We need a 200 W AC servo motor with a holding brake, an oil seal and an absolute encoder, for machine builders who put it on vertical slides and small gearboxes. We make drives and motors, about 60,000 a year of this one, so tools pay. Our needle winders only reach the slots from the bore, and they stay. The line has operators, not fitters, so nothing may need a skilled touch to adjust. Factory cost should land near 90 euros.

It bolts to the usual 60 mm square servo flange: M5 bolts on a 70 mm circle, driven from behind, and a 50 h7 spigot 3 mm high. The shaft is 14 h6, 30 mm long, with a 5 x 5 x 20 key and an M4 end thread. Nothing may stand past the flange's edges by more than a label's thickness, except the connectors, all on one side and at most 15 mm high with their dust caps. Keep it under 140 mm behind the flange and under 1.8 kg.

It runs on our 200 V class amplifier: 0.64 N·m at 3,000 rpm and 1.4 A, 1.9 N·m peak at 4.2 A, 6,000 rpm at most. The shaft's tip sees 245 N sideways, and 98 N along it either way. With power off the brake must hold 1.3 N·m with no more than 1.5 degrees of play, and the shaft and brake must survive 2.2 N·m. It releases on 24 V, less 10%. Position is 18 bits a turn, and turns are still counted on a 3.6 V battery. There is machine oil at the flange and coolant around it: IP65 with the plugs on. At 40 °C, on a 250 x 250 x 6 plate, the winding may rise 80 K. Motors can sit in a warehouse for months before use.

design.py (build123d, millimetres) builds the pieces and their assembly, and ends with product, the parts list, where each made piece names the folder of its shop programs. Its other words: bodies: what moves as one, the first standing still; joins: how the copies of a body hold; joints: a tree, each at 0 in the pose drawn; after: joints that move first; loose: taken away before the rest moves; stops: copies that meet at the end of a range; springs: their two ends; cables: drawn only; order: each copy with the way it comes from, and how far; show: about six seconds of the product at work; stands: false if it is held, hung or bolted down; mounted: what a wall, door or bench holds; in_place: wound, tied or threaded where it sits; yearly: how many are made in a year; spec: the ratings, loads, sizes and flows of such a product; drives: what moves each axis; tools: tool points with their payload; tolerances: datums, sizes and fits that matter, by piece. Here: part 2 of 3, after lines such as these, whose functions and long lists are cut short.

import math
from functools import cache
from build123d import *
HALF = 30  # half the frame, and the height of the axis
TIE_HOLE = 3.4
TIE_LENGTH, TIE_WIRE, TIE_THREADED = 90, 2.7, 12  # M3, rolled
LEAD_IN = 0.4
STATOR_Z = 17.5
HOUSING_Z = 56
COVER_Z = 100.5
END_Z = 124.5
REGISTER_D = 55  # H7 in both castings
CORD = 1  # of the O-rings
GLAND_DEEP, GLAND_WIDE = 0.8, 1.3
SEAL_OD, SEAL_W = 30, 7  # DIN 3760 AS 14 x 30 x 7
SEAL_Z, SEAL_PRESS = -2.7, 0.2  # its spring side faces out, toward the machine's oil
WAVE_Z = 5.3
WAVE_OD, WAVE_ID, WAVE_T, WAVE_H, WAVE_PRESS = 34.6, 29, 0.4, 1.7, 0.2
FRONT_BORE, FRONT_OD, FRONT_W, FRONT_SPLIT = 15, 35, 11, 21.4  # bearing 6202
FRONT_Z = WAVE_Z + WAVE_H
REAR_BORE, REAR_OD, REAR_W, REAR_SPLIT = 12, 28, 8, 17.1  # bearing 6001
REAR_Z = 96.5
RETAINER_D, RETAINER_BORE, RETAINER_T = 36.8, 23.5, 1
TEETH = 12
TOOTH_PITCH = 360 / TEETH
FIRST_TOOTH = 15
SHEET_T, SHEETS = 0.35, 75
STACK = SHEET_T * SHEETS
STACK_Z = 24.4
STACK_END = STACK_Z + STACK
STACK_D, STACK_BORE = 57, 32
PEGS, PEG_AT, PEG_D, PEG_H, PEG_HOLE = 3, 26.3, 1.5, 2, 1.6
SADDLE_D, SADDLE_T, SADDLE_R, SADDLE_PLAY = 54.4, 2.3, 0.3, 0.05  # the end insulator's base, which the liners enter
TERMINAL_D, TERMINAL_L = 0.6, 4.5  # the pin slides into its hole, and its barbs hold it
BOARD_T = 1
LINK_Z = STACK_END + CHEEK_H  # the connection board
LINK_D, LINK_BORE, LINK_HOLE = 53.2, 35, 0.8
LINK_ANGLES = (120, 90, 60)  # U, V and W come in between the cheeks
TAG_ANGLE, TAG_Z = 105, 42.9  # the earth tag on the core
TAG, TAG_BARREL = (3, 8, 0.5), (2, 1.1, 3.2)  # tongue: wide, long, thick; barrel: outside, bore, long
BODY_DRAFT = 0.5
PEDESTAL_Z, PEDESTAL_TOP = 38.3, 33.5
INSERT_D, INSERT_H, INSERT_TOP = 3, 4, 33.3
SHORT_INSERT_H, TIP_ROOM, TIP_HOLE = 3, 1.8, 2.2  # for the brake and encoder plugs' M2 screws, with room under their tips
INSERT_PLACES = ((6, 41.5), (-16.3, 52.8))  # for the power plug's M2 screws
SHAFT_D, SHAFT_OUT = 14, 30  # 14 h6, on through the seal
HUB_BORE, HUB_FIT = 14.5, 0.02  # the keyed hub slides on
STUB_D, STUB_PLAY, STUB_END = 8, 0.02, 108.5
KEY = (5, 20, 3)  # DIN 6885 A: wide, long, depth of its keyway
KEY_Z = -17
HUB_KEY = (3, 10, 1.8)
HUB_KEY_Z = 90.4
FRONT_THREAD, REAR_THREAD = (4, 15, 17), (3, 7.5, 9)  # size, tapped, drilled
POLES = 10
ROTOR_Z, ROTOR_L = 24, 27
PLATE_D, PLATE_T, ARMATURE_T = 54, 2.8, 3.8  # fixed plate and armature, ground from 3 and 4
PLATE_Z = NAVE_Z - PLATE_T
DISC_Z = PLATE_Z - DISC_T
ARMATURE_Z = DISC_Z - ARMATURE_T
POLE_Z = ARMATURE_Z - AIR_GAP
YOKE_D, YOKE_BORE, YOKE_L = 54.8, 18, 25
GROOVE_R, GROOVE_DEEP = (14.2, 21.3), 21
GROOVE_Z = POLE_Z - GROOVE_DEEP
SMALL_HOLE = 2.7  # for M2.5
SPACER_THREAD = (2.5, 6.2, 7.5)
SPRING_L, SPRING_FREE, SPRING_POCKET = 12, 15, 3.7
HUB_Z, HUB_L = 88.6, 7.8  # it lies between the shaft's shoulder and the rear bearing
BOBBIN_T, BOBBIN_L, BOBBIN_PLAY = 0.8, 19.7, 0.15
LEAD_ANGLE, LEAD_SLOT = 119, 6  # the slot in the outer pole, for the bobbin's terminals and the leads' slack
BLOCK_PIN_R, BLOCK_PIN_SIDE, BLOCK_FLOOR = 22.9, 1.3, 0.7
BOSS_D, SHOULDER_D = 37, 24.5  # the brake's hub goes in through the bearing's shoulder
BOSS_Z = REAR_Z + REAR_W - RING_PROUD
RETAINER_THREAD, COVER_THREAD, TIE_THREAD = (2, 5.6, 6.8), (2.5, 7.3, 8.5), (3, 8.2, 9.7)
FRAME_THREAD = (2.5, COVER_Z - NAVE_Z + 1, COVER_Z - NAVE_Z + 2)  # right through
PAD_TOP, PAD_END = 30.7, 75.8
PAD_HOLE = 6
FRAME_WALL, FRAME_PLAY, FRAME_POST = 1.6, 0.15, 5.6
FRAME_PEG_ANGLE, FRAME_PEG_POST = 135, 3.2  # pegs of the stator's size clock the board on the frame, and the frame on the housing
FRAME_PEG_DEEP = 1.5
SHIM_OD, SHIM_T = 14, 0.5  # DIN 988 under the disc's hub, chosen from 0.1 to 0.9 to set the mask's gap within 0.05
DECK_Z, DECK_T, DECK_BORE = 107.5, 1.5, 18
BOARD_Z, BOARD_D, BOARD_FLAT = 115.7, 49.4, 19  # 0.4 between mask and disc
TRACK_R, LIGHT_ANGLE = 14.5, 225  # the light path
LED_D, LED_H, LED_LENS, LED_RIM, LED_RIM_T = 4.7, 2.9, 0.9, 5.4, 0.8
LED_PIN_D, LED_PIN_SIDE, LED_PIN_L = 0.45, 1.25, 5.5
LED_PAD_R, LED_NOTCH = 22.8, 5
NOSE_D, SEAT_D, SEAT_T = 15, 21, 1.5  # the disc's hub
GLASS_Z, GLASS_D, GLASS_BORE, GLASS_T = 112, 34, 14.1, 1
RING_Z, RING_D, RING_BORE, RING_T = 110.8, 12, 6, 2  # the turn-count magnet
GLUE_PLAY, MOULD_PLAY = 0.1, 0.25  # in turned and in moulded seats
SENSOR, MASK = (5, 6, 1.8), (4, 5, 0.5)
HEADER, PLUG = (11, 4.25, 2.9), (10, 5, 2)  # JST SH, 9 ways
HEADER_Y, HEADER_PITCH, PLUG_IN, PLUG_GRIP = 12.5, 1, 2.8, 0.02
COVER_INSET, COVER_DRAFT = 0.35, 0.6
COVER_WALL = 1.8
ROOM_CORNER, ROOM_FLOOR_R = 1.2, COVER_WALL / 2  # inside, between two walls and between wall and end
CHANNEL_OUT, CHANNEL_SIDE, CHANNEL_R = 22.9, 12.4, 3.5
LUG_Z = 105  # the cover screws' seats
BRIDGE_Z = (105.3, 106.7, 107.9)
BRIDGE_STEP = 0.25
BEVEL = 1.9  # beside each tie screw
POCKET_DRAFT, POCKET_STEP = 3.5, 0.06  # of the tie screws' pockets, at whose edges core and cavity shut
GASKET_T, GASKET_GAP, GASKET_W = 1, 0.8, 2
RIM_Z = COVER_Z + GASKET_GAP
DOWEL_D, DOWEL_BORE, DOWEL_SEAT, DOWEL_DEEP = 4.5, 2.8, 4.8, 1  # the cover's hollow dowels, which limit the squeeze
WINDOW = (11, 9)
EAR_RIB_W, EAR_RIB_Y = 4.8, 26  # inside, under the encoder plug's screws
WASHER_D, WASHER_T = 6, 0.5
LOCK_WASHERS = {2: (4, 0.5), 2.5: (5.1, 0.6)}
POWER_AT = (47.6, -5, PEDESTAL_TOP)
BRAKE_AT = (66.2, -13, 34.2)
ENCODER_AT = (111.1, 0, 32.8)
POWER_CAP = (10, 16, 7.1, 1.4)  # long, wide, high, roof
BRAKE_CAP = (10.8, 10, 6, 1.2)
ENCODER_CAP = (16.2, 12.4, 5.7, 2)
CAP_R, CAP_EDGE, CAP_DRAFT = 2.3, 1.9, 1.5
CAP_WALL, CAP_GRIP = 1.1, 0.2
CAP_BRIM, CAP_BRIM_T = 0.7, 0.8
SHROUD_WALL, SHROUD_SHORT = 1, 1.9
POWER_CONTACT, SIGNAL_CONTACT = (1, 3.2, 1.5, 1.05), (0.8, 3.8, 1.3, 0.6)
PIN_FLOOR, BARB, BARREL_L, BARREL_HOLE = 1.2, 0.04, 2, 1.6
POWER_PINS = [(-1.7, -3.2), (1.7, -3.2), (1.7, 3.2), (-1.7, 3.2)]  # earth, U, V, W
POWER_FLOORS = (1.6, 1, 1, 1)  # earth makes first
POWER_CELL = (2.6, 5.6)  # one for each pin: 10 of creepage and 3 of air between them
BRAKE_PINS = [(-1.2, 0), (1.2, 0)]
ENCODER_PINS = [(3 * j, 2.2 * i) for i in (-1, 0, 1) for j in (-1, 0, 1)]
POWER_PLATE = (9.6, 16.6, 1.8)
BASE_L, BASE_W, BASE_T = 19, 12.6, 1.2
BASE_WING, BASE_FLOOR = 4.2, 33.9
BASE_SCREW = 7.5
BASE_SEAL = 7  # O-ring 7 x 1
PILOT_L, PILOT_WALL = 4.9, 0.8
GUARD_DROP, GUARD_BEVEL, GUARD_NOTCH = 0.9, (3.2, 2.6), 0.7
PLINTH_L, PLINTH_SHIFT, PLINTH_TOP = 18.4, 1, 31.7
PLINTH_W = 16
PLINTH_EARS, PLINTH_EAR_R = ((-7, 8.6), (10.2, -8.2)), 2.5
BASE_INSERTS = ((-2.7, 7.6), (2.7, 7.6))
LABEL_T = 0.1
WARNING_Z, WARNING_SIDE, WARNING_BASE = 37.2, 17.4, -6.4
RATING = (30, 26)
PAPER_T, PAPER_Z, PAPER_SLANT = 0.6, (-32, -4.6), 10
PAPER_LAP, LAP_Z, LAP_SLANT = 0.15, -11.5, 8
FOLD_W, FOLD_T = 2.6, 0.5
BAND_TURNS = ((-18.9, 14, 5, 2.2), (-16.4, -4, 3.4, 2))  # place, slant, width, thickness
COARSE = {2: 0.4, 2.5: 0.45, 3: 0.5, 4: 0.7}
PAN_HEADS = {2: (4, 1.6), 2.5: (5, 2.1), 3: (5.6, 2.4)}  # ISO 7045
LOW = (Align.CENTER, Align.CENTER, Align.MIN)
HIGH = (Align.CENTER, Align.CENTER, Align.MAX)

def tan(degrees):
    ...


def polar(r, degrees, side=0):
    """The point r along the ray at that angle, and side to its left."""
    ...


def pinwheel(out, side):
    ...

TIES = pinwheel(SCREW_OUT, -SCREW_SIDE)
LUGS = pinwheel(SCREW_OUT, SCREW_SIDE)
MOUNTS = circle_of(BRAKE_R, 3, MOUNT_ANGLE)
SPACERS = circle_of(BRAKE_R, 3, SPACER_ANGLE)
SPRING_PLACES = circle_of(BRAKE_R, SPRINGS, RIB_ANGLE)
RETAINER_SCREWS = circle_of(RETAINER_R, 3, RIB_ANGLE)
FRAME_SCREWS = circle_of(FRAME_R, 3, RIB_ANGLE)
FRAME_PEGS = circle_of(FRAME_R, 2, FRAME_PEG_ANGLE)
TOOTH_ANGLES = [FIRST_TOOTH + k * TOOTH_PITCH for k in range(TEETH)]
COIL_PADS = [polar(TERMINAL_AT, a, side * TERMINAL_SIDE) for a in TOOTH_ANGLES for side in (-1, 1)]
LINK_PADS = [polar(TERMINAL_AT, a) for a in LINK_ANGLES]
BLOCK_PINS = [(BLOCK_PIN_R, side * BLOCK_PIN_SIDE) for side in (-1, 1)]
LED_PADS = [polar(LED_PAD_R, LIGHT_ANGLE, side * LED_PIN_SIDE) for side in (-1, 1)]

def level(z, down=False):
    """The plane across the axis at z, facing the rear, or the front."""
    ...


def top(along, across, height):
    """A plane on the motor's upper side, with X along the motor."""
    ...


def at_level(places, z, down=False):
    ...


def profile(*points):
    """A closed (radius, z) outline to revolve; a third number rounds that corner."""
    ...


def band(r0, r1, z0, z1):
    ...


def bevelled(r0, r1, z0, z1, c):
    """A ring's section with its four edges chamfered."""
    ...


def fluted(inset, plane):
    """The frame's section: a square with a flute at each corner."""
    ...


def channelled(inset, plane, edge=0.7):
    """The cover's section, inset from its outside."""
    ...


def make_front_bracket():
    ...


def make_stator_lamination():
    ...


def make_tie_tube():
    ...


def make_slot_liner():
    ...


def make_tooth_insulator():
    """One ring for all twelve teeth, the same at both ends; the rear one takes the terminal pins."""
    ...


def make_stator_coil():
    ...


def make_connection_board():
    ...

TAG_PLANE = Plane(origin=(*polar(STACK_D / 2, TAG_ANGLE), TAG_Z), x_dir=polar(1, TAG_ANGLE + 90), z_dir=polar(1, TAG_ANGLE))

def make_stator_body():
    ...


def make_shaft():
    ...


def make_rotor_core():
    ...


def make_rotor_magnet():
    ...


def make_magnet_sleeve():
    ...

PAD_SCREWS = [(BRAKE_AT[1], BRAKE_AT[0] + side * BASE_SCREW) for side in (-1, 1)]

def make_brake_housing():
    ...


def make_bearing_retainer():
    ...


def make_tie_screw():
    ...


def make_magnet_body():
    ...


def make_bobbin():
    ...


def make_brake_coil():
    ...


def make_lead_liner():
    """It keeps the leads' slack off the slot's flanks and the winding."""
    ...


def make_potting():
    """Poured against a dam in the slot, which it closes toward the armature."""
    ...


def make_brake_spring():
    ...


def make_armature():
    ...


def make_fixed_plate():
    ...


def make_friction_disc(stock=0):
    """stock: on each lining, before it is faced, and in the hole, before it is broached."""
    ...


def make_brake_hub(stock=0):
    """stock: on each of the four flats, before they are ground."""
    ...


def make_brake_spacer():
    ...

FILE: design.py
# ---------------------------------------------------------------- Encoder

def led_notch():
    """The way out of the frame for the LED's leads."""
    with BuildPart() as notch:
        with BuildSketch(level(COVER_Z)):
            with PolarLocations(BOSS_D / 2 + 1, 1, LIGHT_ANGLE):
                Rectangle(6, LED_NOTCH)
        extrude(amount=DECK_Z - COVER_Z, taper=3)
    return notch.part


def make_encoder_frame():
    lean = lambda depth: depth * tan(0.6)
    bore, deck_top, high = (BOSS_D + FRAME_PLAY) / 2, DECK_Z + DECK_T, BOARD_Z - COVER_Z
    outer = bore + FRAME_WALL + lean(high)
    with BuildPart() as frame:
        with BuildSketch(level(COVER_Z)) as foot:
            Circle(outer)
            with Locations(*FRAME_SCREWS):
                Circle(FRAME_POST / 2)
            with Locations(*FRAME_PEGS):
                Circle(FRAME_PEG_POST / 2)
            fillet([v for v in foot.vertices() if abs(v.Y) > 0.01 and math.hypot(v.X, v.Y) < outer + 0.01], 1)
        extrude(amount=high, taper=0.6)
        mouth = bore + lean(DECK_Z - COVER_Z)
        revolve(profile((0, COVER_Z), (mouth + LEAD_IN, COVER_Z), (mouth, COVER_Z + LEAD_IN), (bore, DECK_Z, 0.4), (DECK_BORE / 2, DECK_Z), (DECK_BORE / 2, deck_top),
                        (bore, deck_top, 0.4), (bore + lean(BOARD_Z - deck_top), BOARD_Z), (0, BOARD_Z)), Axis.Z, mode=Mode.SUBTRACT)
        with Locations((*polar(TRACK_R, LIGHT_ANGLE), DECK_Z)):
            Cylinder((LED_D + MOULD_PLAY) / 2, DECK_T, align=LOW, mode=Mode.SUBTRACT)
        add(led_notch(), mode=Mode.SUBTRACT)
        for z, down in ((COVER_Z, False), (BOARD_Z, True)):
            with Locations(*at_level(FRAME_SCREWS, z, down)):
                Cone(SMALL_HOLE / 2 + lean(high / 2), SMALL_HOLE / 2, high / 2, align=LOW, mode=Mode.SUBTRACT)
        with Locations(*at_level(FRAME_PEGS, BOARD_Z), *at_level(FRAME_PEGS[1:], COVER_Z, down=True)):
            Cylinder(PEG_D / 2, FRAME_PEG_DEEP - 0.2, align=LOW)
        chamfer(frame.edges().group_by(Axis.Z)[0] + frame.edges().group_by(Axis.Z)[-1], 0.3)
    return frame.part


HUB_FOOT, HUB_TOP, HUB_FLOOR = REAR_Z + REAR_W + SHIM_T, GLASS_Z + GLASS_T, STUB_END + 0.5


def make_disc_hub():
    c, nose, seat, pilot, cup, bore = 0.3, NOSE_D / 2, SEAT_D / 2, (GLASS_BORE - GLUE_PLAY) / 2, (RING_D + GLUE_PLAY) / 2, STUB_D / 2
    with BuildPart() as hub:
        revolve(profile((bore + c, HUB_FOOT), (nose - c, HUB_FOOT), (nose, HUB_FOOT + c), (nose, GLASS_Z - SEAT_T), (seat, GLASS_Z - SEAT_T), (seat, GLASS_Z),
                        (pilot, GLASS_Z), (pilot, HUB_TOP - c), (pilot - c, HUB_TOP), (cup, HUB_TOP), (cup, RING_Z), (TIE_HOLE / 2, RING_Z),
                        (TIE_HOLE / 2, HUB_FLOOR), (bore, HUB_FLOOR), (bore, HUB_FOOT + c)), Axis.Z)
    return hub.part


def make_code_disc():
    with BuildPart() as disc:
        revolve(bevelled(GLASS_BORE / 2, GLASS_D / 2, 0, GLASS_T, 0.2), Axis.Z)
    return disc.part


def make_turn_magnet():
    with BuildPart() as magnet:
        revolve(bevelled(RING_BORE / 2, RING_D / 2, 0, RING_T, 0.2), Axis.Z)
    return magnet.part


def make_encoder_led():
    with BuildPart() as led:
        Cylinder(LED_RIM / 2, LED_RIM_T, align=HIGH)
        Cylinder(LED_D / 2, LED_H + LED_LENS, align=LOW)
        fillet(led.edges().sort_by(Axis.Z)[-1], LED_LENS)
        with BuildSketch(Plane.YZ):
            with Locations(*[(side * LED_PIN_SIDE, -LED_RIM_T / 2) for side in (-1, 1)]):
                Circle(LED_PIN_D / 2)
        extrude(amount=LED_PIN_L)
    return led.part


def make_photo_sensor():
    with BuildPart() as sensor:
        Box(*SENSOR, align=HIGH)
    return sensor.part


def make_slit_mask():
    with BuildPart() as mask:
        Box(*MASK, align=HIGH)
    return mask.part


def encoder_board_outline():
    with BuildSketch() as outline:
        Circle(BOARD_D / 2)
        with Locations((0, BOARD_FLAT + 5)):
            RectangleRounded(HEADER[0] + 6, 10, 2, mode=Mode.SUBTRACT)  # the harness passes here
    return outline.sketch


def make_encoder_board():
    with BuildPart() as board:
        extrude(encoder_board_outline(), BOARD_T)
        with Locations(*FRAME_SCREWS):
            Hole(SMALL_HOLE / 2)
        with Locations(*FRAME_PEGS):
            Hole(PEG_HOLE / 2)
        with Locations(*LED_PADS):
            Hole(LINK_HOLE / 2)
    return board.part


def make_board_socket():
    with BuildPart() as socket:
        Box(*HEADER, align=LOW)
        with Locations((0, HEADER[1] / 2 - PLUG_IN, HEADER[2] / 2)):
            Box(PLUG[0] - PLUG_GRIP, PLUG_IN, PLUG[2], align=(Align.CENTER, Align.MIN, Align.CENTER), mode=Mode.SUBTRACT)
    return socket.part


def make_harness_plug():
    with BuildPart() as plug:
        Box(*PLUG, align=(Align.CENTER, Align.MIN, Align.CENTER))
        with Locations((0, PLUG[1], 0)):
            Box(HEADER[0], 1.2, PLUG[2] + 0.6, align=(Align.CENTER, Align.MAX, Align.CENTER))  # its grip
    return plug.part


# ---------------------------------------------------------------- Encoder cover

def cover_half_at(z):
    return HALF - COVER_INSET - (z - RIM_Z) * tan(COVER_DRAFT)


EAR_PLACES = [(ENCODER_AT[1] + across, ENCODER_AT[0] + along) for along, across in PLINTH_EARS]


@cache
def cover_room():
    end = END_Z - COVER_WALL
    with BuildPart() as room:
        extrude(channelled(COVER_WALL, level(RIM_Z), ROOM_CORNER), end - RIM_Z, taper=COVER_DRAFT)
        fillet(room.faces().sort_by(Axis.Z)[-1].edges(), ROOM_FLOOR_R)
        for x, z in EAR_PLACES:
            with BuildSketch(level(end, down=True)):
                with Locations((x, -EAR_RIB_Y - 2)):
                    RectangleRounded(EAR_RIB_W + 0.4, 4.4, 1)
            extrude(amount=end - z + EAR_RIB_W / 2, taper=COVER_DRAFT, mode=Mode.SUBTRACT)
    return room.part


@cache
def ear_holes():
    """Blind holes for the ends of the encoder socket's inserts, and the tips of the plug's screws."""
    deep = SHORT_INSERT_H + TIP_ROOM
    with BuildPart() as holes:
        with Locations(*[top(z, x, PLINTH_TOP) for x, z in EAR_PLACES]):
            Cone((INSERT_D + MOULD_PLAY) / 2 - 0.05, (INSERT_D + MOULD_PLAY) / 2 + 0.05, deep, align=HIGH)
    return holes.part


@cache
def tie_screw_pockets():
    """The room for the tie screws' heads, under the bridges."""
    size, high = 2 * CHANNEL_R + 4, BRIDGE_Z[0] - RIM_Z
    with BuildPart() as channel:
        for z, wider in ((0, POCKET_STEP + high * tan(POCKET_DRAFT)), (high, POCKET_STEP)):
            with BuildSketch(level(z)):
                RectangleRounded(size + 2 * wider, size + 2 * wider, CHANNEL_R + wider)
        loft(ruled=True)
    with BuildPart() as bevel:
        with BuildSketch():
            RegularPolygon(BEVEL, 4)
        extrude(amount=high, taper=POCKET_DRAFT)
    with BuildPart() as pockets:
        for cut, out, side in ((channel, CHANNEL_OUT + size / 2, CHANNEL_SIDE + size / 2), (bevel, HALF - COVER_INSET, CHANNEL_SIDE)):
            with Locations(*at_level(pinwheel(out, -side), RIM_Z)):
                add(cut.part)
    return pockets.part


@cache
def cover_window():
    with BuildPart() as window:
        with BuildSketch(top(*ENCODER_AT[:2], HALF - COVER_WALL - 1)):
            RectangleRounded(*WINDOW, 1.5)
        extrude(amount=COVER_WALL + 2)
    return window.part


def make_encoder_cover():
    with BuildPart() as lugs:
        extrude(fluted(COVER_INSET, level(RIM_Z)), BRIDGE_Z[1] - RIM_Z, taper=COVER_DRAFT)
        extrude(fluted(COVER_INSET + BRIDGE_STEP, level(BRIDGE_Z[1])), BRIDGE_Z[2] - BRIDGE_Z[1], taper=COVER_DRAFT)
        with Locations(*at_level(pinwheel(CHANNEL_OUT + 4, CHANNEL_SIDE + 4), LUG_Z)):
            Box(11, 11, END_Z - LUG_Z, align=LOW, mode=Mode.SUBTRACT)
    with BuildPart() as cover:
        extrude(channelled(0, level(RIM_Z)), END_Z - RIM_Z, taper=COVER_DRAFT)
        fillet(cover.faces().sort_by(Axis.Z)[-1].edges(), 0.4)
        add(lugs.part)
        add(tie_screw_pockets(), mode=Mode.SUBTRACT)
        add(cover_room(), mode=Mode.SUBTRACT)
        add(cover_window(), mode=Mode.SUBTRACT)
        add(ear_holes(), mode=Mode.SUBTRACT)
        with Locations(*at_level(LUGS, COVER_Z - DOWEL_DEEP)):
            Cylinder(DOWEL_D / 2, DOWEL_DEEP + GASKET_GAP, align=LOW)
            Cone(DOWEL_BORE / 2, DOWEL_BORE / 2 + 0.1, LUG_Z - COVER_Z + DOWEL_DEEP, align=LOW, mode=Mode.SUBTRACT)
    return cover.part


def make_cover_gasket():
    with BuildPart() as gasket:
        extrude(channelled(0.1, Plane.XY), GASKET_T)
        extrude(channelled(0.1 + GASKET_W, Plane.XY), GASKET_T, mode=Mode.SUBTRACT)
    return gasket.part


# ---------------------------------------------------------------- Connectors and caps

def shroud(cap):
    """The wall round a connector's contacts, on z = 0, still solid inside; the cap grips it."""
    long, wide, high = cap[0] - 2 * CAP_WALL, cap[1] - 2 * CAP_WALL, cap[2] - SHROUD_SHORT
    with BuildPart() as wall:
        with BuildSketch():
            RectangleRounded(long + 2 * CAP_GRIP, wide + 2 * CAP_GRIP, CAP_R - CAP_WALL + CAP_GRIP)
        extrude(amount=high, taper=1)
        chamfer(wall.faces().sort_by(Axis.Z)[-1].edges(), 0.3)
    return wall.part


def shroud_room(cap, floor):
    long, wide = cap[0] - 2 * (CAP_WALL + SHROUD_WALL), cap[1] - 2 * (CAP_WALL + SHROUD_WALL)
    with BuildPart() as room:
        with BuildSketch(level(cap[2] - SHROUD_SHORT, down=True)) as mouth:
            Rectangle(long, wide)
            with Locations((long / 2, wide / 4)):
                Rectangle(2, 1.2, mode=Mode.SUBTRACT)
            fillet(mouth.vertices(), 0.3)
        extrude(amount=cap[2] - SHROUD_SHORT - floor, taper=1)
    return room.part


def contact_hole(contact, deep):
    """From a socket's floor down: the hole that the barbs grip, and the barrel's cavity."""
    with BuildPart() as hole:
        Cylinder(contact[0] / 2, PIN_FLOOR, align=HIGH)
        with Locations(level(-PIN_FLOOR)):
            Cylinder(BARREL_HOLE / 2, deep - PIN_FLOOR, align=HIGH)
    return hole.part


def make_power_socket():
    high = POWER_CAP[2] - SHROUD_SHORT
    with BuildPart() as socket:
        with BuildSketch():
            RectangleRounded(*POWER_PLATE[:2], 1)
        extrude(amount=-POWER_PLATE[2])
        add(shroud(POWER_CAP))
        for (x, y), floor in zip(POWER_PINS, POWER_FLOORS):
            short = 1.2 * (floor == max(POWER_FLOORS))  # the earth's shorter cell keys the plug
            with BuildSketch(level(high)):
                with Locations((x, y + short / 2)):
                    RectangleRounded(POWER_CELL[0], POWER_CELL[1] - short, 0.4)
            extrude(amount=high - floor, dir=(0, 0, -1), taper=0.6, mode=Mode.SUBTRACT)
            with Locations((x, y, floor)):
                add(contact_hole(POWER_CONTACT, floor + POWER_PLATE[2]), mode=Mode.SUBTRACT)
    return socket.part


def make_brake_socket():
    foot, floor, block = PAD_TOP - BRAKE_AT[2], BASE_FLOOR - BRAKE_AT[2], BRAKE_CAP[0]
    with BuildPart() as socket:
        with BuildSketch(level(foot)):
            with Locations((0, BASE_WING / 2)):
                RectangleRounded(BASE_L, BASE_W + BASE_WING, 1.2)
        extrude(amount=BASE_T)
        with BuildSketch(level(foot + BASE_T)) as upper:
            with Locations(((BASE_L - block) / 4 - 0.1, BASE_WING / 2)):
                Rectangle((BASE_L + block) / 2 - 0.2, BASE_W + BASE_WING - 0.4)
            fillet(upper.vertices(), 1)
            with Locations((BASE_SCREW + 2, 0)):
                SlotCenterToCenter(4, PAN_HEADS[2][0] + 0.2, mode=Mode.SUBTRACT)  # the rear screw stands between two guards
            with Locations((BASE_L / 2 - 0.2, 0.2 - BASE_W / 2)):
                Polygon((0, 0), (0, GUARD_BEVEL[1]), (-GUARD_BEVEL[0], 0), align=None, mode=Mode.SUBTRACT)
                with Locations((-0.7 * GUARD_BEVEL[0], 0.3 * GUARD_BEVEL[1])):
                    Circle(GUARD_NOTCH / 2, mode=Mode.SUBTRACT)
        extrude(amount=-foot - BASE_T)
        with BuildSketch(Plane.XZ):
            Polygon((block / 2 + 0.4, 0), (BASE_L / 2, -GUARD_DROP), (BASE_L / 2, 0), align=None)
        extrude(amount=BASE_W, both=True, mode=Mode.SUBTRACT)
        add(shroud(BRAKE_CAP))
        add(shroud_room(BRAKE_CAP, floor), mode=Mode.SUBTRACT)
        revolve(band(BASE_SEAL / 2 - 0.15, BASE_SEAL / 2 - 0.15 + GLAND_WIDE, foot, foot + GLAND_DEEP), Axis.Z, mode=Mode.SUBTRACT)
        outer, lean = (PAD_HOLE - MOULD_PLAY) / 2, PILOT_L * tan(0.6)
        inner, end = outer - PILOT_WALL, foot - PILOT_L
        revolve(profile((inner, foot), (outer, foot), (outer - lean, end), (inner + lean, end)), Axis.Z)  # its pilot, which also lines the leads' passage
        with Locations(*at_level(BRAKE_PINS, floor)):
            add(contact_hole(POWER_CONTACT, floor - foot), mode=Mode.SUBTRACT)
        with GridLocations(2 * BASE_SCREW, 0, 2, 1):
            Cylinder(1.1, -foot, align=HIGH, mode=Mode.SUBTRACT)
        with Locations(*BASE_INSERTS):
            Cylinder(INSERT_D / 2, SHORT_INSERT_H, align=HIGH, mode=Mode.SUBTRACT)
            Cylinder(TIP_HOLE / 2, -foot, align=HIGH, mode=Mode.SUBTRACT)
    return socket.part


def make_encoder_socket():
    along, _, rim = ENCODER_AT
    seat, floor = cover_half_at(along) - rim, PLINTH_TOP - rim
    with BuildPart() as socket:
        with BuildSketch(level(floor, down=True)):
            with Locations((PLINTH_SHIFT, 0)):
                RectangleRounded(PLINTH_L, PLINTH_W, 1)
            with Locations(*[(x, -y) for x, y in PLINTH_EARS]):
                Circle(PLINTH_EAR_R)
        extrude(amount=floor - seat + 1)
        split(bisect_by=Plane(origin=(0, 0, seat), z_dir=(tan(COVER_DRAFT), 0, 1)), keep=Keep.TOP)  # it lies on the cover's draft
        with BuildSketch(level(floor)):
            RectangleRounded(ENCODER_CAP[0] + 0.2, ENCODER_CAP[1] + 2, 1.6)
        extrude(amount=-floor, taper=25)
        with BuildSketch(level(seat + 0.3)):  # its spigot, as welded into the cover's window: a shear joint
            RectangleRounded(*WINDOW, 1.5)
        extrude(amount=-COVER_WALL)
        with BuildSketch(level(floor - PIN_FLOOR)):
            RectangleRounded(WINDOW[0] - 2, WINDOW[1] - 2, 0.6)
        extrude(amount=-2 * COVER_WALL, mode=Mode.SUBTRACT)
        add(shroud(ENCODER_CAP))
        add(shroud_room(ENCODER_CAP, floor), mode=Mode.SUBTRACT)
        with Locations(*at_level(ENCODER_PINS, floor)):
            Cylinder(SIGNAL_CONTACT[0] / 2, PIN_FLOOR, align=HIGH, mode=Mode.SUBTRACT)
        with Locations(*[(x, y, floor) for x, y in PLINTH_EARS]):
            Cylinder(INSERT_D / 2, 1 - seat, align=HIGH, mode=Mode.SUBTRACT)
    return socket.part


def cap_room(long, wide, high):
    with BuildPart() as room:
        with BuildSketch():
            RectangleRounded(long - 2 * CAP_WALL, wide - 2 * CAP_WALL, CAP_R - CAP_WALL)
        extrude(amount=high - CAP_WALL, taper=1)
        fillet(room.faces().sort_by(Axis.Z)[-1].edges(), CAP_EDGE - CAP_WALL)
    return room.part


def cap(long, wide, high, roof, brim=0):
    flat = 2 * (CAP_EDGE + high * tan(CAP_DRAFT))
    with BuildPart() as body:
        with BuildSketch():
            RectangleRounded(long, wide, CAP_R)
        extrude(amount=high, taper=CAP_DRAFT)
        fillet(body.faces().sort_by(Axis.Z)[-1].edges(), CAP_EDGE)
        with BuildSketch(level(high - 0.15)):
            Rectangle(long - flat + 0.6, wide - flat + 0.6)
        with BuildSketch(level(high + roof)):
            Rectangle(0.3, 0.3)
        loft(ruled=True)
        if brim:
            with BuildSketch():
                with Locations((brim, 0)):
                    RectangleRounded(long + 0.3, wide + 0.3, CAP_R)
            extrude(amount=CAP_BRIM_T, taper=6)
        add(cap_room(long, wide, high), mode=Mode.SUBTRACT)
    return body.part


def make_power_cap():
    return cap(*POWER_CAP)


def make_brake_cap():
    return cap(*BRAKE_CAP)


def make_encoder_cap():
    return cap(*ENCODER_CAP, brim=CAP_BRIM)


# ---------------------------------------------------------------- Labels and wrapping

def make_warning_label():
    with BuildPart() as label:
        with BuildSketch() as outline:
            Polygon((-WARNING_SIDE / 2, 0), (WARNING_SIDE / 2, 0), (0, WARNING_SIDE / 2 * tan(60)), align=None)
            fillet(outline.vertices(), 0.6)
        extrude(amount=LABEL_T)
    return label.part


def make_rating_label():
    with BuildPart() as label:
        with BuildSketch():
            RectangleRounded(*RATING, 1)
        extrude(amount=LABEL_T)
    return label.part


def round_shaft_and_key(more, plane):
    """The outline of what is wrapped tight round the shaft and its key."""
    r, nose = SHAFT_D / 2 + 0.02 + more, 2.2 + more
    centre, side = SHAFT_D / 2 - KEY[2] + KEY[0] - 1.9, KEY[0] / 2 - 1.1
    reach = math.hypot(centre, side)
    turn = math.degrees(math.atan2(side, centre) + math.acos((r - nose) / reach))
    a, b = polar(r, turn), (centre + polar(nose, turn)[0], side + polar(nose, turn)[1])
    flip = lambda p: (p[0], -p[1])
    with BuildSketch(plane) as outline:
        with BuildLine():
            ThreePointArc(a, (-r, 0), flip(a))
            Line(flip(a), flip(b))
            RadiusArc(flip(b), (centre + nose, -side), -nose)
            Line((centre + nose, -side), (centre + nose, side))
            RadiusArc((centre + nose, side), b, -nose)
            Line(b, a)
        make_face()
    return outline.sketch


def slanted(z, degrees):
    return Plane(origin=(0, 0, z), z_dir=(0, -tan(degrees), 1))


def make_shaft_paper():
    tip, mouth = PAPER_Z
    with BuildPart() as paper:
        extrude(round_shaft_and_key(PAPER_T, level(tip - 5)), mouth - tip + 5)
        split(bisect_by=slanted(tip, -PAPER_SLANT), keep=Keep.TOP)
        fillet(paper.faces().sort_by(Axis.Z)[0].edges(), 1.2)
        with BuildPart():  # the fold that closes its end
            extrude(round_shaft_and_key(PAPER_T + FOLD_T, level(tip - 5)), 15)
            split(bisect_by=slanted(tip + 0.6, -PAPER_SLANT), keep=Keep.TOP)
            split(bisect_by=slanted(tip + 0.6 + FOLD_W, -PAPER_SLANT), keep=Keep.BOTTOM)
            fillet(edges().filter_by(Axis.Z, reverse=True), 0.9)
        with BuildPart():  # the lap of its last turn
            extrude(round_shaft_and_key(PAPER_T + PAPER_LAP, level(LAP_Z - 5)), mouth - LAP_Z + 5)
            split(bisect_by=slanted(LAP_Z, LAP_SLANT), keep=Keep.TOP)
        extrude(round_shaft_and_key(0, level(-SHAFT_OUT)), SHAFT_OUT, mode=Mode.SUBTRACT)
    return paper.part


def make_rubber_band():
    with BuildPart() as band_:
        for z, slant, wide, thick in BAND_TURNS:
            with BuildPart():
                extrude(round_shaft_and_key(PAPER_T + thick, level(z - 10)), 20)
                split(bisect_by=slanted(z - wide / 2, slant), keep=Keep.TOP)
                split(bisect_by=slanted(z + wide / 2, slant), keep=Keep.BOTTOM)
                fillet(edges().filter_by(Axis.Z, reverse=True), 1.1)
        extrude(round_shaft_and_key(PAPER_T, level(-SHAFT_OUT)), SHAFT_OUT, mode=Mode.SUBTRACT)
    return band_.part


# ---------------------------------------------------------------- Standard parts

def shank(d, length):
    tip = 0.12 * d
    return [(0, -length), (d / 2 - tip, -length), (d / 2, tip - length), (d / 2, 0)]


def make_pan_screw(d, length, plain=0, sprung=False):
    """ISO 7045, cross recess; plain: the thickness of a captive washer; sprung: with a captive spring washer."""
    across, high = PAN_HEADS[d]
    lock, spring = LOCK_WASHERS[d] if sprung else (0, 0)
    z = plain + spring
    with BuildPart() as screw:
        revolve(profile(*shank(d, length - z), (d / 2, z + 0.1), (0, z + 0.1)), Axis.Z)
        revolve(profile((0, z), (across / 2, z), (across / 2, z + high, 0.55 * high), (0, z + high)), Axis.Z)
        if plain:
            Cylinder(WASHER_D / 2, plain, align=LOW)
        if spring:
            revolve(profile((0, plain), (lock / 2, plain, 0.2), (lock / 2, z, 0.2), (0, z)), Axis.Z)
        for plane in (Plane.XZ, Plane.YZ):
            with BuildSketch(plane):
                Polygon((-d / 2, z + high), (-d / 6, z + 0.35 * high), (d / 6, z + 0.35 * high), (d / 2, z + high), align=None)
            extrude(amount=d / 9, both=True, mode=Mode.SUBTRACT)
    return screw.part


def make_cap_screw(d, length):
    """ISO 4762."""
    with BuildPart() as screw:
        revolve(profile(*shank(d, length), (0.9 * d, 0), (0.9 * d, 0.9 * d), (0.82 * d, d), (0, d)), Axis.Z)
        with BuildSketch(level(d)):
            RegularPolygon(0.4 * d, 6, major_radius=False)
        extrude(amount=-0.55 * d, mode=Mode.SUBTRACT)
    return screw.part


def make_bearing_ring(inside, outside, width):
    # Balls, cage and seals are drawn as one with the outer ring
    with BuildPart() as ring:
        revolve(bevelled(inside / 2, outside / 2, 0, width, 0.3), Axis.Z)
    return ring.part


def make_key(wide, long):
    """DIN 6885 A."""
    with BuildPart() as key:
        with BuildSketch():
            SlotOverall(long, wide)
        extrude(amount=wide)
        chamfer(key.edges().filter_by(Plane.XY), 0.06 * wide)
    return key.part


def make_oil_seal():
    r, w = SHAFT_D / 2 + 0.02, SEAL_W
    h = (SEAL_OD + SEAL_PRESS) / 2 - r
    case = [(0.93, 0), (1, 0.1), (1, 0.9), (0.93, 1), (0.76, 1), (0.72, 0.95), (0.72, 0.28)]
    lip = [(0.3, 0.28), (0.25, 0.42), (0.3, 0.56), (0.3, 0.76), (0.36, 0.8), (0.36, 0.88), (0.3, 0.95), (0.23, 0.95), (0, 0.72), (0.205, 0.28),
           (0.21, 0.18), (0, 0.1), (0, 0.04), (0.22, 0.02), (0.22, 0)]
    with BuildPart() as seal:
        with BuildSketch(Plane.XZ):
            Polygon(*[(r + a * h, b * w) for a, b in case], *[(r + a * w, b * w) for a, b in lip], align=None)
            with Locations((r + 0.34 * w, 0.66 * w)):
                Circle(0.07 * w)  # the garter spring
        revolve(axis=Axis.Z)
    return seal.part


def make_wave_washer():
    wave = (WAVE_H + WAVE_PRESS - WAVE_T) / 2
    rim = lambda d: Edge.make_spline([(*polar(d / 2, a), wave + wave * math.cos(math.radians(3 * a))) for a in range(0, 360, 10)], periodic=True)
    with BuildPart() as washer:
        extrude(Face.make_surface_from_curves(rim(WAVE_ID), rim(WAVE_OD)), amount=WAVE_T, dir=(0, 0, 1))
    return washer.part


def make_shim():
    with BuildPart() as shim:
        revolve(band(STUB_D / 2 + 0.03, SHIM_OD / 2, 0, SHIM_T), Axis.Z)
    return shim.part


def make_o_ring(bore):
    with BuildPart() as ring:
        Torus((bore + CORD) / 2, CORD / 2)
    return ring.part


def make_insert(length):
    with BuildPart() as insert:
        revolve(band(1, INSERT_D / 2, -length, 0), Axis.Z)
    return insert.part


def make_earth_tag():
    outside, bore, long = TAG_BARREL
    with BuildPart() as tag:
        Box(*TAG, align=(Align.CENTER, Align.MAX, Align.MIN))
        with BuildSketch(Plane.XZ):
            with Locations((0, TAG[2] + outside / 2 - 0.1)):
                Circle(outside / 2)
                Circle(bore / 2, mode=Mode.SUBTRACT)
        extrude(amount=long)
    return tag.part


def make_terminal_pin():
    r = TERMINAL_D / 2
    barbs = [p for z in (0.8, 1.3) for p in ((r, z - 0.35), (r + BARB / 2, z), (r, z))]
    with BuildPart() as pin:
        revolve(profile((0, 0), (r - 0.1, 0), (r, 0.2), *barbs, (r, TERMINAL_L - 0.3), (r - 0.15, TERMINAL_L), (0, TERMINAL_L)), Axis.Z)
    return pin.part


def make_contact(d, long, outside, bore):
    """The socket's floor is at z = 0."""
    r, end = d / 2, -PIN_FLOOR - BARREL_L
    barbs = [p for z in (-0.9, -0.5) for p in ((r, z), (r + BARB, z), (r, z + 0.35))]
    with BuildPart() as contact:
        revolve(profile((0, -PIN_FLOOR - 0.3), (bore / 2, -PIN_FLOOR - 0.3), (bore / 2, end), (outside / 2, end), (outside / 2, -PIN_FLOOR), (r, -PIN_FLOOR), *barbs,
                        (r, long - 0.4), (r - 0.25, long), (0, long)), Axis.Z)
    return contact.part

# ---------------------------------------------------------------- Assembly

MOTOR = Plane(origin=(0, 0, HALF), x_dir=(0, 1, 0), z_dir=(1, 0, 0)).location


def on_axis(z=0, place=(0, 0), turn=0, flip=False):
    """z behind the flange, at a place in the section, turned about the axis; flip faces the piece to the front."""
    return MOTOR * Location((*place, z), (0, 0, turn)) * Location((0, 0, 0), (180 * flip, 0, 0))


def on_top(along, across, height, shift=(0, 0)):
    return Location((along + shift[0], across + shift[1], HALF + height))


def in_keyway(z, d, key):
    return Location(Plane(origin=(z, d / 2 - key[2], HALF), x_dir=(1, 0, 0), z_dir=(0, 1, 0)))


def on_side(z, height, side):
    """On the stator body's drafted flat: side -1 is the near one."""
    y = side * (HALF - (HOUSING_Z - z) * tan(BODY_DRAFT))
    return Location(Plane(origin=(z, y, HALF + height), x_dir=(-side, -tan(BODY_DRAFT), 0), z_dir=(-tan(BODY_DRAFT), side, 0)))


LIGHT = polar(TRACK_R, LIGHT_ANGLE)
PLUG_Y, PLUG_Z = HEADER_Y - HEADER[1] / 2 + PLUG_IN, BOARD_Z + BOARD_T + HEADER[2] / 2
POWER_SEATS = [(*POWER_AT[:2], PEDESTAL_TOP + floor, pin) for pin, floor in zip(POWER_PINS, POWER_FLOORS)]
BRAKE_SEATS = [(*BRAKE_AT[:2], BASE_FLOOR, pin) for pin in BRAKE_PINS]
TERMINALS = [*[(LINK_Z + BOARD_T - TERMINAL_L, p) for p in COIL_PADS], *[(GROOVE_Z + BLOCK_FLOOR, polar(r, LEAD_ANGLE, side)) for r, side in BLOCK_PINS]]
SOCKET_NUTS = [(*BRAKE_AT, BASE_INSERTS), (*ENCODER_AT[:2], PLINTH_TOP, PLINTH_EARS)]

if __name__ == "__main__":
    lamination, liner, insulator, coil = make_stator_lamination(), make_slot_liner(), make_tooth_insulator(), make_stator_coil()
    magnet, spring, spacer, contact = make_rotor_magnet(), make_brake_spring(), make_brake_spacer(), make_contact(*POWER_CONTACT)
    tube, terminal, signal_contact = make_tie_tube(), make_terminal_pin(), make_contact(*SIGNAL_CONTACT)
    joint_ring, insert, short_insert = make_o_ring(REGISTER_D), make_insert(INSERT_H), make_insert(SHORT_INSERT_H)
    tie_screw, cover_screw = make_tie_screw(), make_pan_screw(2.5, 12, WASHER_T, sprung=True)
    frame_screw, socket_screw, retainer_screw = make_pan_screw(2.5, 20), make_pan_screw(2, 5, sprung=True), make_pan_screw(2, 6)
    brake_screw, plate_screw = make_cap_screw(2.5, 10), make_cap_screw(2.5, 16)
    assembly = Compound(children=[
        on_axis() * make_front_bracket(),  # Front bracket-1
        on_axis(SEAL_Z + SEAL_W, flip=True) * make_oil_seal(),  # Oil seal-1
        on_axis(WAVE_Z) * make_wave_washer(),  # Wave washer-1
        on_axis(FRONT_Z) * make_bearing_ring(FRONT_SPLIT + 0.5, FRONT_OD, FRONT_W),  # Front bearing outer ring-1
        on_axis(FRONT_Z) * make_bearing_ring(FRONT_BORE, FRONT_SPLIT, FRONT_W),  # Front bearing inner ring-1
        on_axis() * make_stator_body(),  # Stator body-1
        *[on_axis(STACK_Z + k * SHEET_T) * lamination for k in range(SHEETS)],  # Stator lamination
        *[on_axis(STATOR_Z, p) * tube for p in TIES],  # Tie tube
        on_axis() * TAG_PLANE.location * make_earth_tag(),  # Earth tag-1
        *[on_axis(STACK_Z, turn=a + TOOTH_PITCH / 2) * liner for a in TOOTH_ANGLES],  # Slot liner
        *[on_axis(STACK_Z + STACK * rear, turn=FIRST_TOOTH, flip=not rear) * insulator for rear in (0, 1)],  # Tooth insulator
        *[on_axis(z, p) * terminal for z, p in TERMINALS],  # Terminal pin
        *[on_axis(STACK_Z, turn=a) * coil for a in TOOTH_ANGLES],  # Stator coil
        on_axis(LINK_Z) * make_connection_board(),  # Connection board-1
        *[on_top(z, x, INSERT_TOP) * insert for x, z in INSERT_PLACES],  # Plug insert
        *[on_axis(z) * joint_ring for z in (STATOR_Z - GLAND_WIDE / 2, HOUSING_Z + GLAND_WIDE / 2)],  # Joint O-ring
        on_axis() * make_shaft(),  # Shaft-1
        in_keyway(KEY_Z, SHAFT_D, KEY) * make_key(*KEY[:2]),  # Output key-1
        on_axis(ROTOR_Z) * make_rotor_core(),  # Rotor core-1
        *[on_axis(ROTOR_Z, turn=k * 360 / POLES) * magnet for k in range(POLES)],  # Rotor magnet
        on_axis(ROTOR_Z) * make_magnet_sleeve(),  # Magnet sleeve-1
        on_axis() * make_brake_housing(),  # Brake housing-1
        *[on_axis(COVER_Z, p) * tie_screw for p in TIES],  # Tie screw
        on_axis(REAR_Z) * make_bearing_ring(REAR_SPLIT + 0.5, REAR_OD, REAR_W),  # Rear bearing outer ring-1
        on_axis(REAR_Z) * make_bearing_ring(REAR_BORE, REAR_SPLIT, REAR_W),  # Rear bearing inner ring-1
        on_axis(REAR_Z + REAR_W) * make_bearing_retainer(),  # Bearing retainer-1
        *[on_axis(REAR_Z + REAR_W + RETAINER_T, p) * retainer_screw for p in RETAINER_SCREWS],  # Retainer screw
        on_axis() * make_magnet_body(),  # Brake magnet body-1
        on_axis(GROOVE_Z, turn=LEAD_ANGLE) * make_bobbin(),  # Brake bobbin-1
        on_axis(GROOVE_Z, turn=LEAD_ANGLE) * make_brake_coil(),  # Brake coil-1
        on_axis(GROOVE_Z, turn=LEAD_ANGLE) * make_lead_liner(),  # Lead liner-1
        on_axis(GROOVE_Z + BOBBIN_L) * make_potting(),  # Coil potting-1
        *[on_axis(ARMATURE_Z - SPRING_L, p) * spring for p in SPRING_PLACES],  # Brake spring
        on_axis(ARMATURE_Z) * make_armature(),  # Brake armature-1
        on_axis(DISC_Z) * make_friction_disc(),  # Friction disc-1
        on_axis(PLATE_Z) * make_fixed_plate(),  # Brake plate-1
        *[on_axis(POLE_Z, p) * spacer for p in SPACERS],  # Brake spacer
        *[on_axis(PLATE_Z + PLATE_T, p) * plate_screw for p in SPACERS],  # Plate screw
        *[on_axis(COVER_Z, p) * brake_screw for p in MOUNTS],  # Brake screw
        on_axis(HUB_Z) * make_brake_hub(),  # Brake hub-1
        in_keyway(HUB_KEY_Z, HUB_BORE, HUB_KEY) * make_key(*HUB_KEY[:2]),  # Hub key-1
        on_axis() * make_encoder_frame(),  # Encoder frame-1
        on_axis(DECK_Z, LIGHT, LIGHT_ANGLE) * make_encoder_led(),  # Encoder LED-1
        on_axis(REAR_Z + REAR_W) * make_shim(),  # Gap shim-1
        on_axis() * make_disc_hub(),  # Disc hub-1
        on_axis(GLASS_Z) * make_code_disc(),  # Code disc-1
        on_axis(RING_Z) * make_turn_magnet(),  # Turn-count magnet-1
        on_axis(RING_Z) * make_pan_screw(3, 8),  # Hub screw-1
        on_axis(BOARD_Z) * make_encoder_board(),  # Encoder board-1
        on_axis(BOARD_Z, LIGHT, LIGHT_ANGLE) * make_photo_sensor(),  # Photo sensor-1
        on_axis(BOARD_Z - SENSOR[2], LIGHT, LIGHT_ANGLE) * make_slit_mask(),  # Slit mask-1
        on_axis(BOARD_Z + BOARD_T, (0, HEADER_Y), 180) * make_board_socket(),  # Board socket-1
        on_axis(PLUG_Z, (0, PLUG_Y), 180) * make_harness_plug(),  # Harness plug-1
        *[on_axis(BOARD_Z + BOARD_T, p) * frame_screw for p in FRAME_SCREWS],  # Frame screw
        on_axis(COVER_Z) * make_cover_gasket(),  # Cover gasket-1
        on_axis() * make_encoder_cover(),  # Encoder cover-1
        *[on_axis(LUG_Z, p) * cover_screw for p in LUGS],  # Cover screw
        on_top(*POWER_AT) * make_power_socket(),  # Power socket-1
        on_top(*BRAKE_AT) * make_brake_socket(),  # Brake socket-1
        on_top(*BRAKE_AT[:2], PAD_TOP + GLAND_DEEP / 2) * make_o_ring(BASE_SEAL),  # Socket O-ring-1
        *[on_top(z, x, PAD_TOP + BASE_T) * socket_screw for x, z in PAD_SCREWS],  # Socket screw
        on_top(*ENCODER_AT) * make_encoder_socket(),  # Encoder socket-1
        *[on_top(*seat) * contact for seat in POWER_SEATS + BRAKE_SEATS],  # Contact
        *[on_top(*ENCODER_AT[:2], PLINTH_TOP, pin) * signal_contact for pin in ENCODER_PINS],  # Signal contact
        *[on_top(*seat, place) * short_insert for *seat, places in SOCKET_NUTS for place in places],  # Socket insert
        on_top(*POWER_AT) * make_power_cap(),  # Power cap-1
        on_top(*BRAKE_AT) * make_brake_cap(),  # Brake cap-1
        on_top(*ENCODER_AT) * make_encoder_cap(),  # Encoder cap-1
        on_side(WARNING_Z, WARNING_BASE, -1) * make_warning_label(),  # Warning label-1
        on_side(WARNING_Z, 0, 1) * make_rating_label(),  # Rating label-1
        on_axis() * make_shaft_paper(),  # Shaft paper-1
        on_axis() * make_rubber_band(),  # Rubber band-1
    ])


# ---------------------------------------------------------------- Product

def copies(name, count, first=1):
    return [f"{name}-{k}" for k in range(first, first + count)]


def made(folder, material, finish, **more):
    return {"folder": folder, "material": material, "finish": finish, **more}


def bought(name, material, finish, grams, **more):
    return {"bought": name, "material": material, "finish": finish, "grams": grams, **more}


def tapped(size, place, z, way):
    d, deep, _ = size
    return {"male": False, "d": d, "pitch": COARSE[d], "from": [*place, z], "to": [*place, z + way * deep]}


def held(d, z, size):
    """The limits of a round face, about its size as drawn."""
    return {"at": [-d / 2, 0, z], "size": size}


def wire(d, colour, *points):
    """A lead through (point, direction) pairs, given like the pieces on the axis."""
    return {"d": d, "finish": f"{colour} plastic", "through": [["stator", [z, x, HALF + y], [w, u, v]] for (x, y, z), (u, v, w) in points]}


UP, DOWN, BACK, FORTH = (0, 1, 0), (0, -1, 0), (0, 0, 1), (0, 0, -1)
BEND = 2.1  # of the thin leads
LOOP_Y, LOOP_Z, LOOP_R = -12, END_Z - COVER_WALL - 0.5, 1.75  # the harness is 75 long, to be plugged with the cover off


def barrel(along, across, floor, pin):
    """Where a lead leaves its contact."""
    return (across + pin[1], floor - PIN_FLOOR - BARREL_L, along + pin[0])


def power_lead(k, colour):
    """Down from its contact, along the core's rim, and in between two cheeks to its pad."""
    start, end = barrel(*POWER_SEATS[k + 1]), LINK_ANGLES[k]
    begin = math.degrees(math.atan2(start[1], start[0]))
    sweep = math.radians(end - begin) * STACK_D / 2
    rim = (*polar(STACK_D / 2 + 0.7, begin + (end - begin) * 0.4), STACK_END + 0.8)
    gap = (*polar(LINK_D / 2 + 0.3, end - math.copysign(0.5, sweep)), STACK_END + SADDLE_T + 0.9)
    return wire(0.9, colour, (start, DOWN), (rim, (*polar(-2, (begin + end) / 2, sweep), 5)), (gap, (*polar(-5, end, sweep / 4), 4)), ((*LINK_PADS[k], LINK_Z), BACK))


def earth_lead():
    """Solid copper of 0.8 mm2, crimped at both ends."""
    return wire(1, "green", (barrel(*POWER_SEATS[0]), DOWN), ((*polar(STACK_D / 2 + TAG[2] + TAG_BARREL[0] / 2 - 0.1, TAG_ANGLE), TAG_Z), FORTH))


def brake_lead(k):
    """From its terminal pin in a loop along the slot, so that the socket can be lifted 20 to take its contacts."""
    side, end = BLOCK_PINS[k][1], barrel(*BRAKE_SEATS[k])
    at = lambda r, z: (*polar(r, LEAD_ANGLE, side), z)
    inner, outer, turn = GROOVE_R[1] + 0.7, YOKE_D / 2 - 0.6, POLE_Z - 6
    return wire(0.8, "yellow", (at(BLOCK_PIN_R, GROOVE_Z + BLOCK_FLOOR + TERMINAL_L), BACK), (at(inner, turn), BACK),
                (at((inner + outer) / 2, turn + (outer - inner) / 2), (*polar(1, LEAD_ANGLE), 0)), (at(outer, turn), FORTH),
                ((end[0] - side / 2, PAD_TOP - PILOT_L - 3, end[2] + 2.6), FORTH), ((end[0] - side / 3, PAD_TOP - PILOT_L - 0.4, end[2]), UP), (end, UP))


def encoder_lead(k, colour):
    z, x, tail = ENCODER_AT[0] + ENCODER_PINS[k][0], ENCODER_PINS[k][1], PLINTH_TOP - PIN_FLOOR - BARREL_L
    run, lane, way = tail - BEND - 0.9 * (2 - k % 3), x + 0.6 * (k % 3 - 1), (k - 4) * HEADER_PITCH
    under, plug = LOOP_Z - 2 * LOOP_R, PLUG_Y - PLUG[1]
    return wire(0.5, colour, ((x, tail, z), DOWN), ((x, run, z + BEND), BACK), ((lane, run, LOOP_Z - BEND), BACK), ((lane, run - BEND, LOOP_Z), DOWN),
                ((way, LOOP_Y, LOOP_Z), DOWN), ((way, LOOP_Y - LOOP_R, LOOP_Z - LOOP_R), FORTH), ((way, LOOP_Y, under), UP), ((way, plug - 5, under), UP),
                ((way, plug, PLUG_Z), UP))


def led_lead(side, colour):
    at = lambda r, z: (*polar(r, LIGHT_ANGLE, side * LED_PIN_SIDE), z)
    pin = DECK_Z - LED_RIM_T / 2
    return wire(0.6, colour, (at(TRACK_R + LED_PIN_L, pin), (*polar(1, LIGHT_ANGLE), 0)), (at(LED_PAD_R, pin + 2.8), BACK), (at(LED_PAD_R, BOARD_Z), BACK))


def put(*names, way, travel):
    return {"put": list(names), "from": way, "travel": travel}


FRONT, REAR, ABOVE, BELOW, NEAR, FAR = [-1, 0, 0], [1, 0, 0], [0, 0, 1], [0, 0, -1], [0, -1, 0], [0, 1, 0]
LAMINATIONS, COILS, LINERS = copies("Stator lamination", SHEETS), copies("Stator coil", TEETH), copies("Slot liner", TEETH)
INSULATORS, TUBES = copies("Tooth insulator", 2), copies("Tie tube", 4)
COIL_PINS, BOBBIN_PINS = copies("Terminal pin", 2 * TEETH), copies("Terminal pin", 2, 2 * TEETH + 1)
MAGNETS, INSERTS = copies("Rotor magnet", POLES), copies("Plug insert", 2)
BRAKE_NUTS, ENCODER_NUTS = copies("Socket insert", 2), copies("Socket insert", 2, 3)
POWER_CONTACTS, BRAKE_CONTACTS, ENCODER_CONTACTS = copies("Contact", 4), copies("Contact", 2, 5), copies("Signal contact", 9)
LOCKED = (("Hub screw", 1, "Shaft-1"), ("Tie screw", 4, "Front bracket-1"), ("Plate screw", 3, "Brake magnet body-1"),
          ("Brake screw", 3, "Brake plate-1"), ("Frame screw", 3, "Brake housing-1"), ("Retainer screw", 3, "Brake housing-1"))
AXIS = {"at": [0, 0, HALF], "axis": [1, 0, 0]}
PAPER_OFF = 40

product = {
    "name": "AC servo motor 200 W with brake, oil seal and absolute encoder",
    "yearly": 60000,
    "pieces": {
        "Front bracket": made("front_bracket", "aluminium A380", "aluminium", threads=[tapped(TIE_THREAD, p, STATOR_Z, -1) for p in TIES]),
        "Stator body": made("stator_body", "bakelite", "#575854 plastic"),
        "Stator lamination": made("stator_lamination", "electrical steel M270-35A", "steel"),
        "Tie tube": made("tie_tube", "mild steel S235", "steel"),
        "Tooth insulator": made("tooth_insulator", "PBT-GF30 V0", "white plastic"),
        "Connection board": made("connection_board", "FR4", "green"),
        "Shaft": made("shaft", "steel C45", "bright steel", threads=[tapped(FRONT_THREAD, (0, 0), -SHAFT_OUT, 1), tapped(REAR_THREAD, (0, 0), STUB_END, -1)]),
        "Rotor core": made("rotor_core", "sintered steel", "steel"),
        "Brake housing": made("brake_housing", "aluminium A380", "#404447 paint", threads=[
            *[tapped(RETAINER_THREAD, p, BOSS_Z, -1) for p in RETAINER_SCREWS], *[tapped(FRAME_THREAD, p, COVER_Z, -1) for p in FRAME_SCREWS],
            *[tapped(COVER_THREAD, p, COVER_Z, -1) for p in LUGS]]),
        "Bearing retainer": made("bearing_retainer", "steel DC01", "zinc steel"),
        "Tie screw": made("tie_screw", "bolt steel 23MnB4", "zinc steel",
                          threads=[{"male": True, "d": 3, "pitch": COARSE[3], "from": [0, 0, -TIE_LENGTH], "to": [0, 0, TIE_THREADED - TIE_LENGTH]}]),
        "Brake magnet body": made("magnet_body", "sintered steel", "blackened steel", threads=[tapped(SPACER_THREAD, p, POLE_Z, -1) for p in SPACERS]),
        "Brake bobbin": made("bobbin", "PA6-GF30", "white plastic"),
        "Brake spring": made("brake_spring", "spring steel", "spring steel"),
        "Brake armature": made("armature", "mild steel S235", "nickel"),
        "Friction disc": made("friction_disc", "bakelite", "brown plastic"),
        "Brake plate": made("fixed_plate", "steel DC01", "nickel", threads=[tapped((2.5, PLATE_T, 0), p, 0, 1) for p in MOUNTS]),
        "Brake spacer": made("brake_spacer", "cold-heading steel C10C", "zinc steel"),
        "Brake hub": made("brake_hub", "sintered steel", "steel"),
        "Encoder frame": made("encoder_frame", "PPS-GF40", "black plastic"),
        "Disc hub": made("disc_hub", "aluminium 6061-T6", "aluminium"),
        "Encoder board": made("encoder_board", "FR4", "green"),
        "Encoder cover": made("encoder_cover", "PBT-GF30 V0", "#292e36 plastic"),
        "Cover gasket": made("cover_gasket", "rubber NBR", "black rubber"),
        "Power socket": made("power_socket", "PBT-GF30 V0", "black plastic"),
        "Brake socket": made("brake_socket", "PBT-GF30 V0", "#222220 plastic"),
        "Encoder socket": made("encoder_socket", "PBT-GF30 V0", "#292b2c plastic"),
        "Power cap": made("power_cap", "TPE", "black plastic"),
        "Brake cap": made("brake_cap", "TPE", "black plastic"),
        "Encoder cap": made("encoder_cap", "TPE", "black plastic"),
        "Warning label": made("warning_label", "PET", "#ecd510 plastic"),
        "Rating label": made("rating_label", "PET", "#d8d8dc plastic"),
        "Stator coil": bought("enamelled copper wire 0.4 mm, grade 2, class F, 78 turns, 6.1 m", "copper", "copper", 6.9),
        "Slot liner": bought("formed slot liner, aramid paper 0.25 mm", "card", "#e8dfc0 plastic", 0.2),
        "Lead liner": bought("formed channel, aramid paper 0.25 mm, self-adhesive", "card", "#e8dfc0 plastic", 0.06),
        "Rotor magnet": bought("arc magnet 7.6 x 2.9 x 27, NdFeB N45SH", "neodymium magnet", "nickel", 4.05),
        "Magnet sleeve": bought("glass-fibre epoxy tube 31 x 30.5 x 27", "glass-fibre epoxy", "#b9c48a plastic", 1.2),
        "Brake coil": bought("enamelled copper wire 0.224 mm, class F, 1470 turns, 167 m: coil 24 V 7.9 W", "copper", "copper", 59),
        "Coil potting": bought("epoxy potting resin", "epoxy resin", "black plastic", 1.4),
        "Terminal pin": bought("bobbin terminal pin 0.6 x 4.5 with barbs, tinned", "phosphor bronze", "tinned", 0.011),
        "Contact": bought("crimp pin contact 1.0 with barbs, gold-plated, 5 A", "brass", "gold", 0.047),
        "Signal contact": bought("crimp pin contact 0.8 with barbs, gold-plated, 1 A", "brass", "gold", 0.04),
        "Code disc": bought("code disc 34 x 14 x 1, chrome on glass, absolute tracks", "glass", "clear", 1.9),
        "Slit mask": bought("slit mask 4 x 5 x 0.5, chrome on glass", "glass", "clear", 0.03),
        "Photo sensor": bought("photodiode array with amplifiers for encoders, 3.3 V", "plastic", "black plastic", 0.1),
        "Encoder LED": bought("infrared LED 850 nm 20 mA with collimating lens", "plastic", "chrome", 0.3),
        "Turn-count magnet": bought("ring magnet 12 x 6 x 2, magnetised across, neodymium", "neodymium magnet", "nickel", 1.27),
        "Board socket": bought("keyed board socket JST SM09B-SRSS-TB", "plastic", "white plastic", 0.15),
        "Harness plug": bought("keyed crimp plug JST SHR-09V-S", "plastic", "white plastic", 0.1),
        "Front bearing outer ring": {"bought": "BEARING 6202"},
        "Front bearing inner ring": {"bought": "BEARING 6202"},
        "Rear bearing outer ring": {"bought": "BEARING 6001"},
        "Rear bearing inner ring": {"bought": "BEARING 6001"},
        "Oil seal": bought("rotary shaft seal 14 x 30 x 7, type AS, FKM", "rubber FKM", "black rubber", 8.5),
        "Wave washer": bought("wave spring washer for bearing 6202, 34.6 x 29 x 0.4, 3 high when free, 50 N as fitted", "spring steel", "bright steel", 0.878, flexible=True),
        "Gap shim": bought("shim ring 8 x 14 x 0.5, steel, DIN 988", "steel strip, cold rolled", "steel", 0.407),
        "Output key": bought("parallel key DIN6885 A 5 x 5 x 20, steel C45", "steel C45", "bright steel", 3.71),
        "Hub key": bought("parallel key DIN6885 A 3 x 3 x 10, steel C45", "steel C45", "bright steel", 0.66),
        "Earth tag": bought("earth weld tab 3 x 8 with crimp barrel for 0.75 to 1 mm2, nickel-plated", "steel", "nickel", 0.15),
        "Joint O-ring": {"bought": "ORING 55x1"},
        "Socket O-ring": {"bought": "ORING 7x1"},
        "Plug insert": bought("moulded-in brass insert M2 x 4", "brass", "brass", 0.13, threads=[tapped((2, INSERT_H, 0), (0, 0), 0, -1)]),
        "Socket insert": bought("moulded-in brass insert M2 x 3", "brass", "brass", 0.1, threads=[tapped((2, SHORT_INSERT_H, 0), (0, 0), 0, -1)]),
        "Cover screw": bought("pan head screw M2.5 x 12 with captive spring and plain washers", "zinc steel", "zinc steel", 0.85,
                              threads=[{"male": True, "d": 2.5, "pitch": COARSE[2.5], "from": [0, 0, 0], "to": [0, 0, WASHER_T + LOCK_WASHERS[2.5][1] - 12]}]),
        "Brake screw": {"bought": "ISO4762 M2.5x10"},
        "Plate screw": {"bought": "ISO4762 M2.5x16"},
        "Retainer screw": {"bought": "ISO7045 M2x6"},
        "Hub screw": {"bought": "ISO7045 M3x8"},
        "Frame screw": {"bought": "ISO7045 M2.5x20"},
        "Socket screw": bought("pan head screw M2 x 5 with captive spring washer", "zinc steel", "zinc steel", 0.27,
                               threads=[{"male": True, "d": 2, "pitch": COARSE[2], "from": [0, 0, 0], "to": [0, 0, LOCK_WASHERS[2][1] - 5]}]),
        "Shaft paper": bought("anti-rust paper, wrapped", "paper", "#d99a3d paper", 0.8),
        "Rubber band": bought("rubber band", "rubber NR", "#b5652a rubber", 0.8),
    },
    "bodies": {
        "stator": ["Front bracket-1"],
        "rotor": ["Shaft-1", "Output key-1", "Rotor core-1", *MAGNETS, "Magnet sleeve-1", "Front bearing inner ring-1", "Rear bearing inner ring-1",
                  "Brake hub-1", "Hub key-1", "Friction disc-1", "Gap shim-1", "Disc hub-1", "Code disc-1", "Turn-count magnet-1", "Hub screw-1"],
        "armature": ["Brake armature-1"],
        "wrapping": ["Shaft paper-1", "Rubber band-1"],
    },
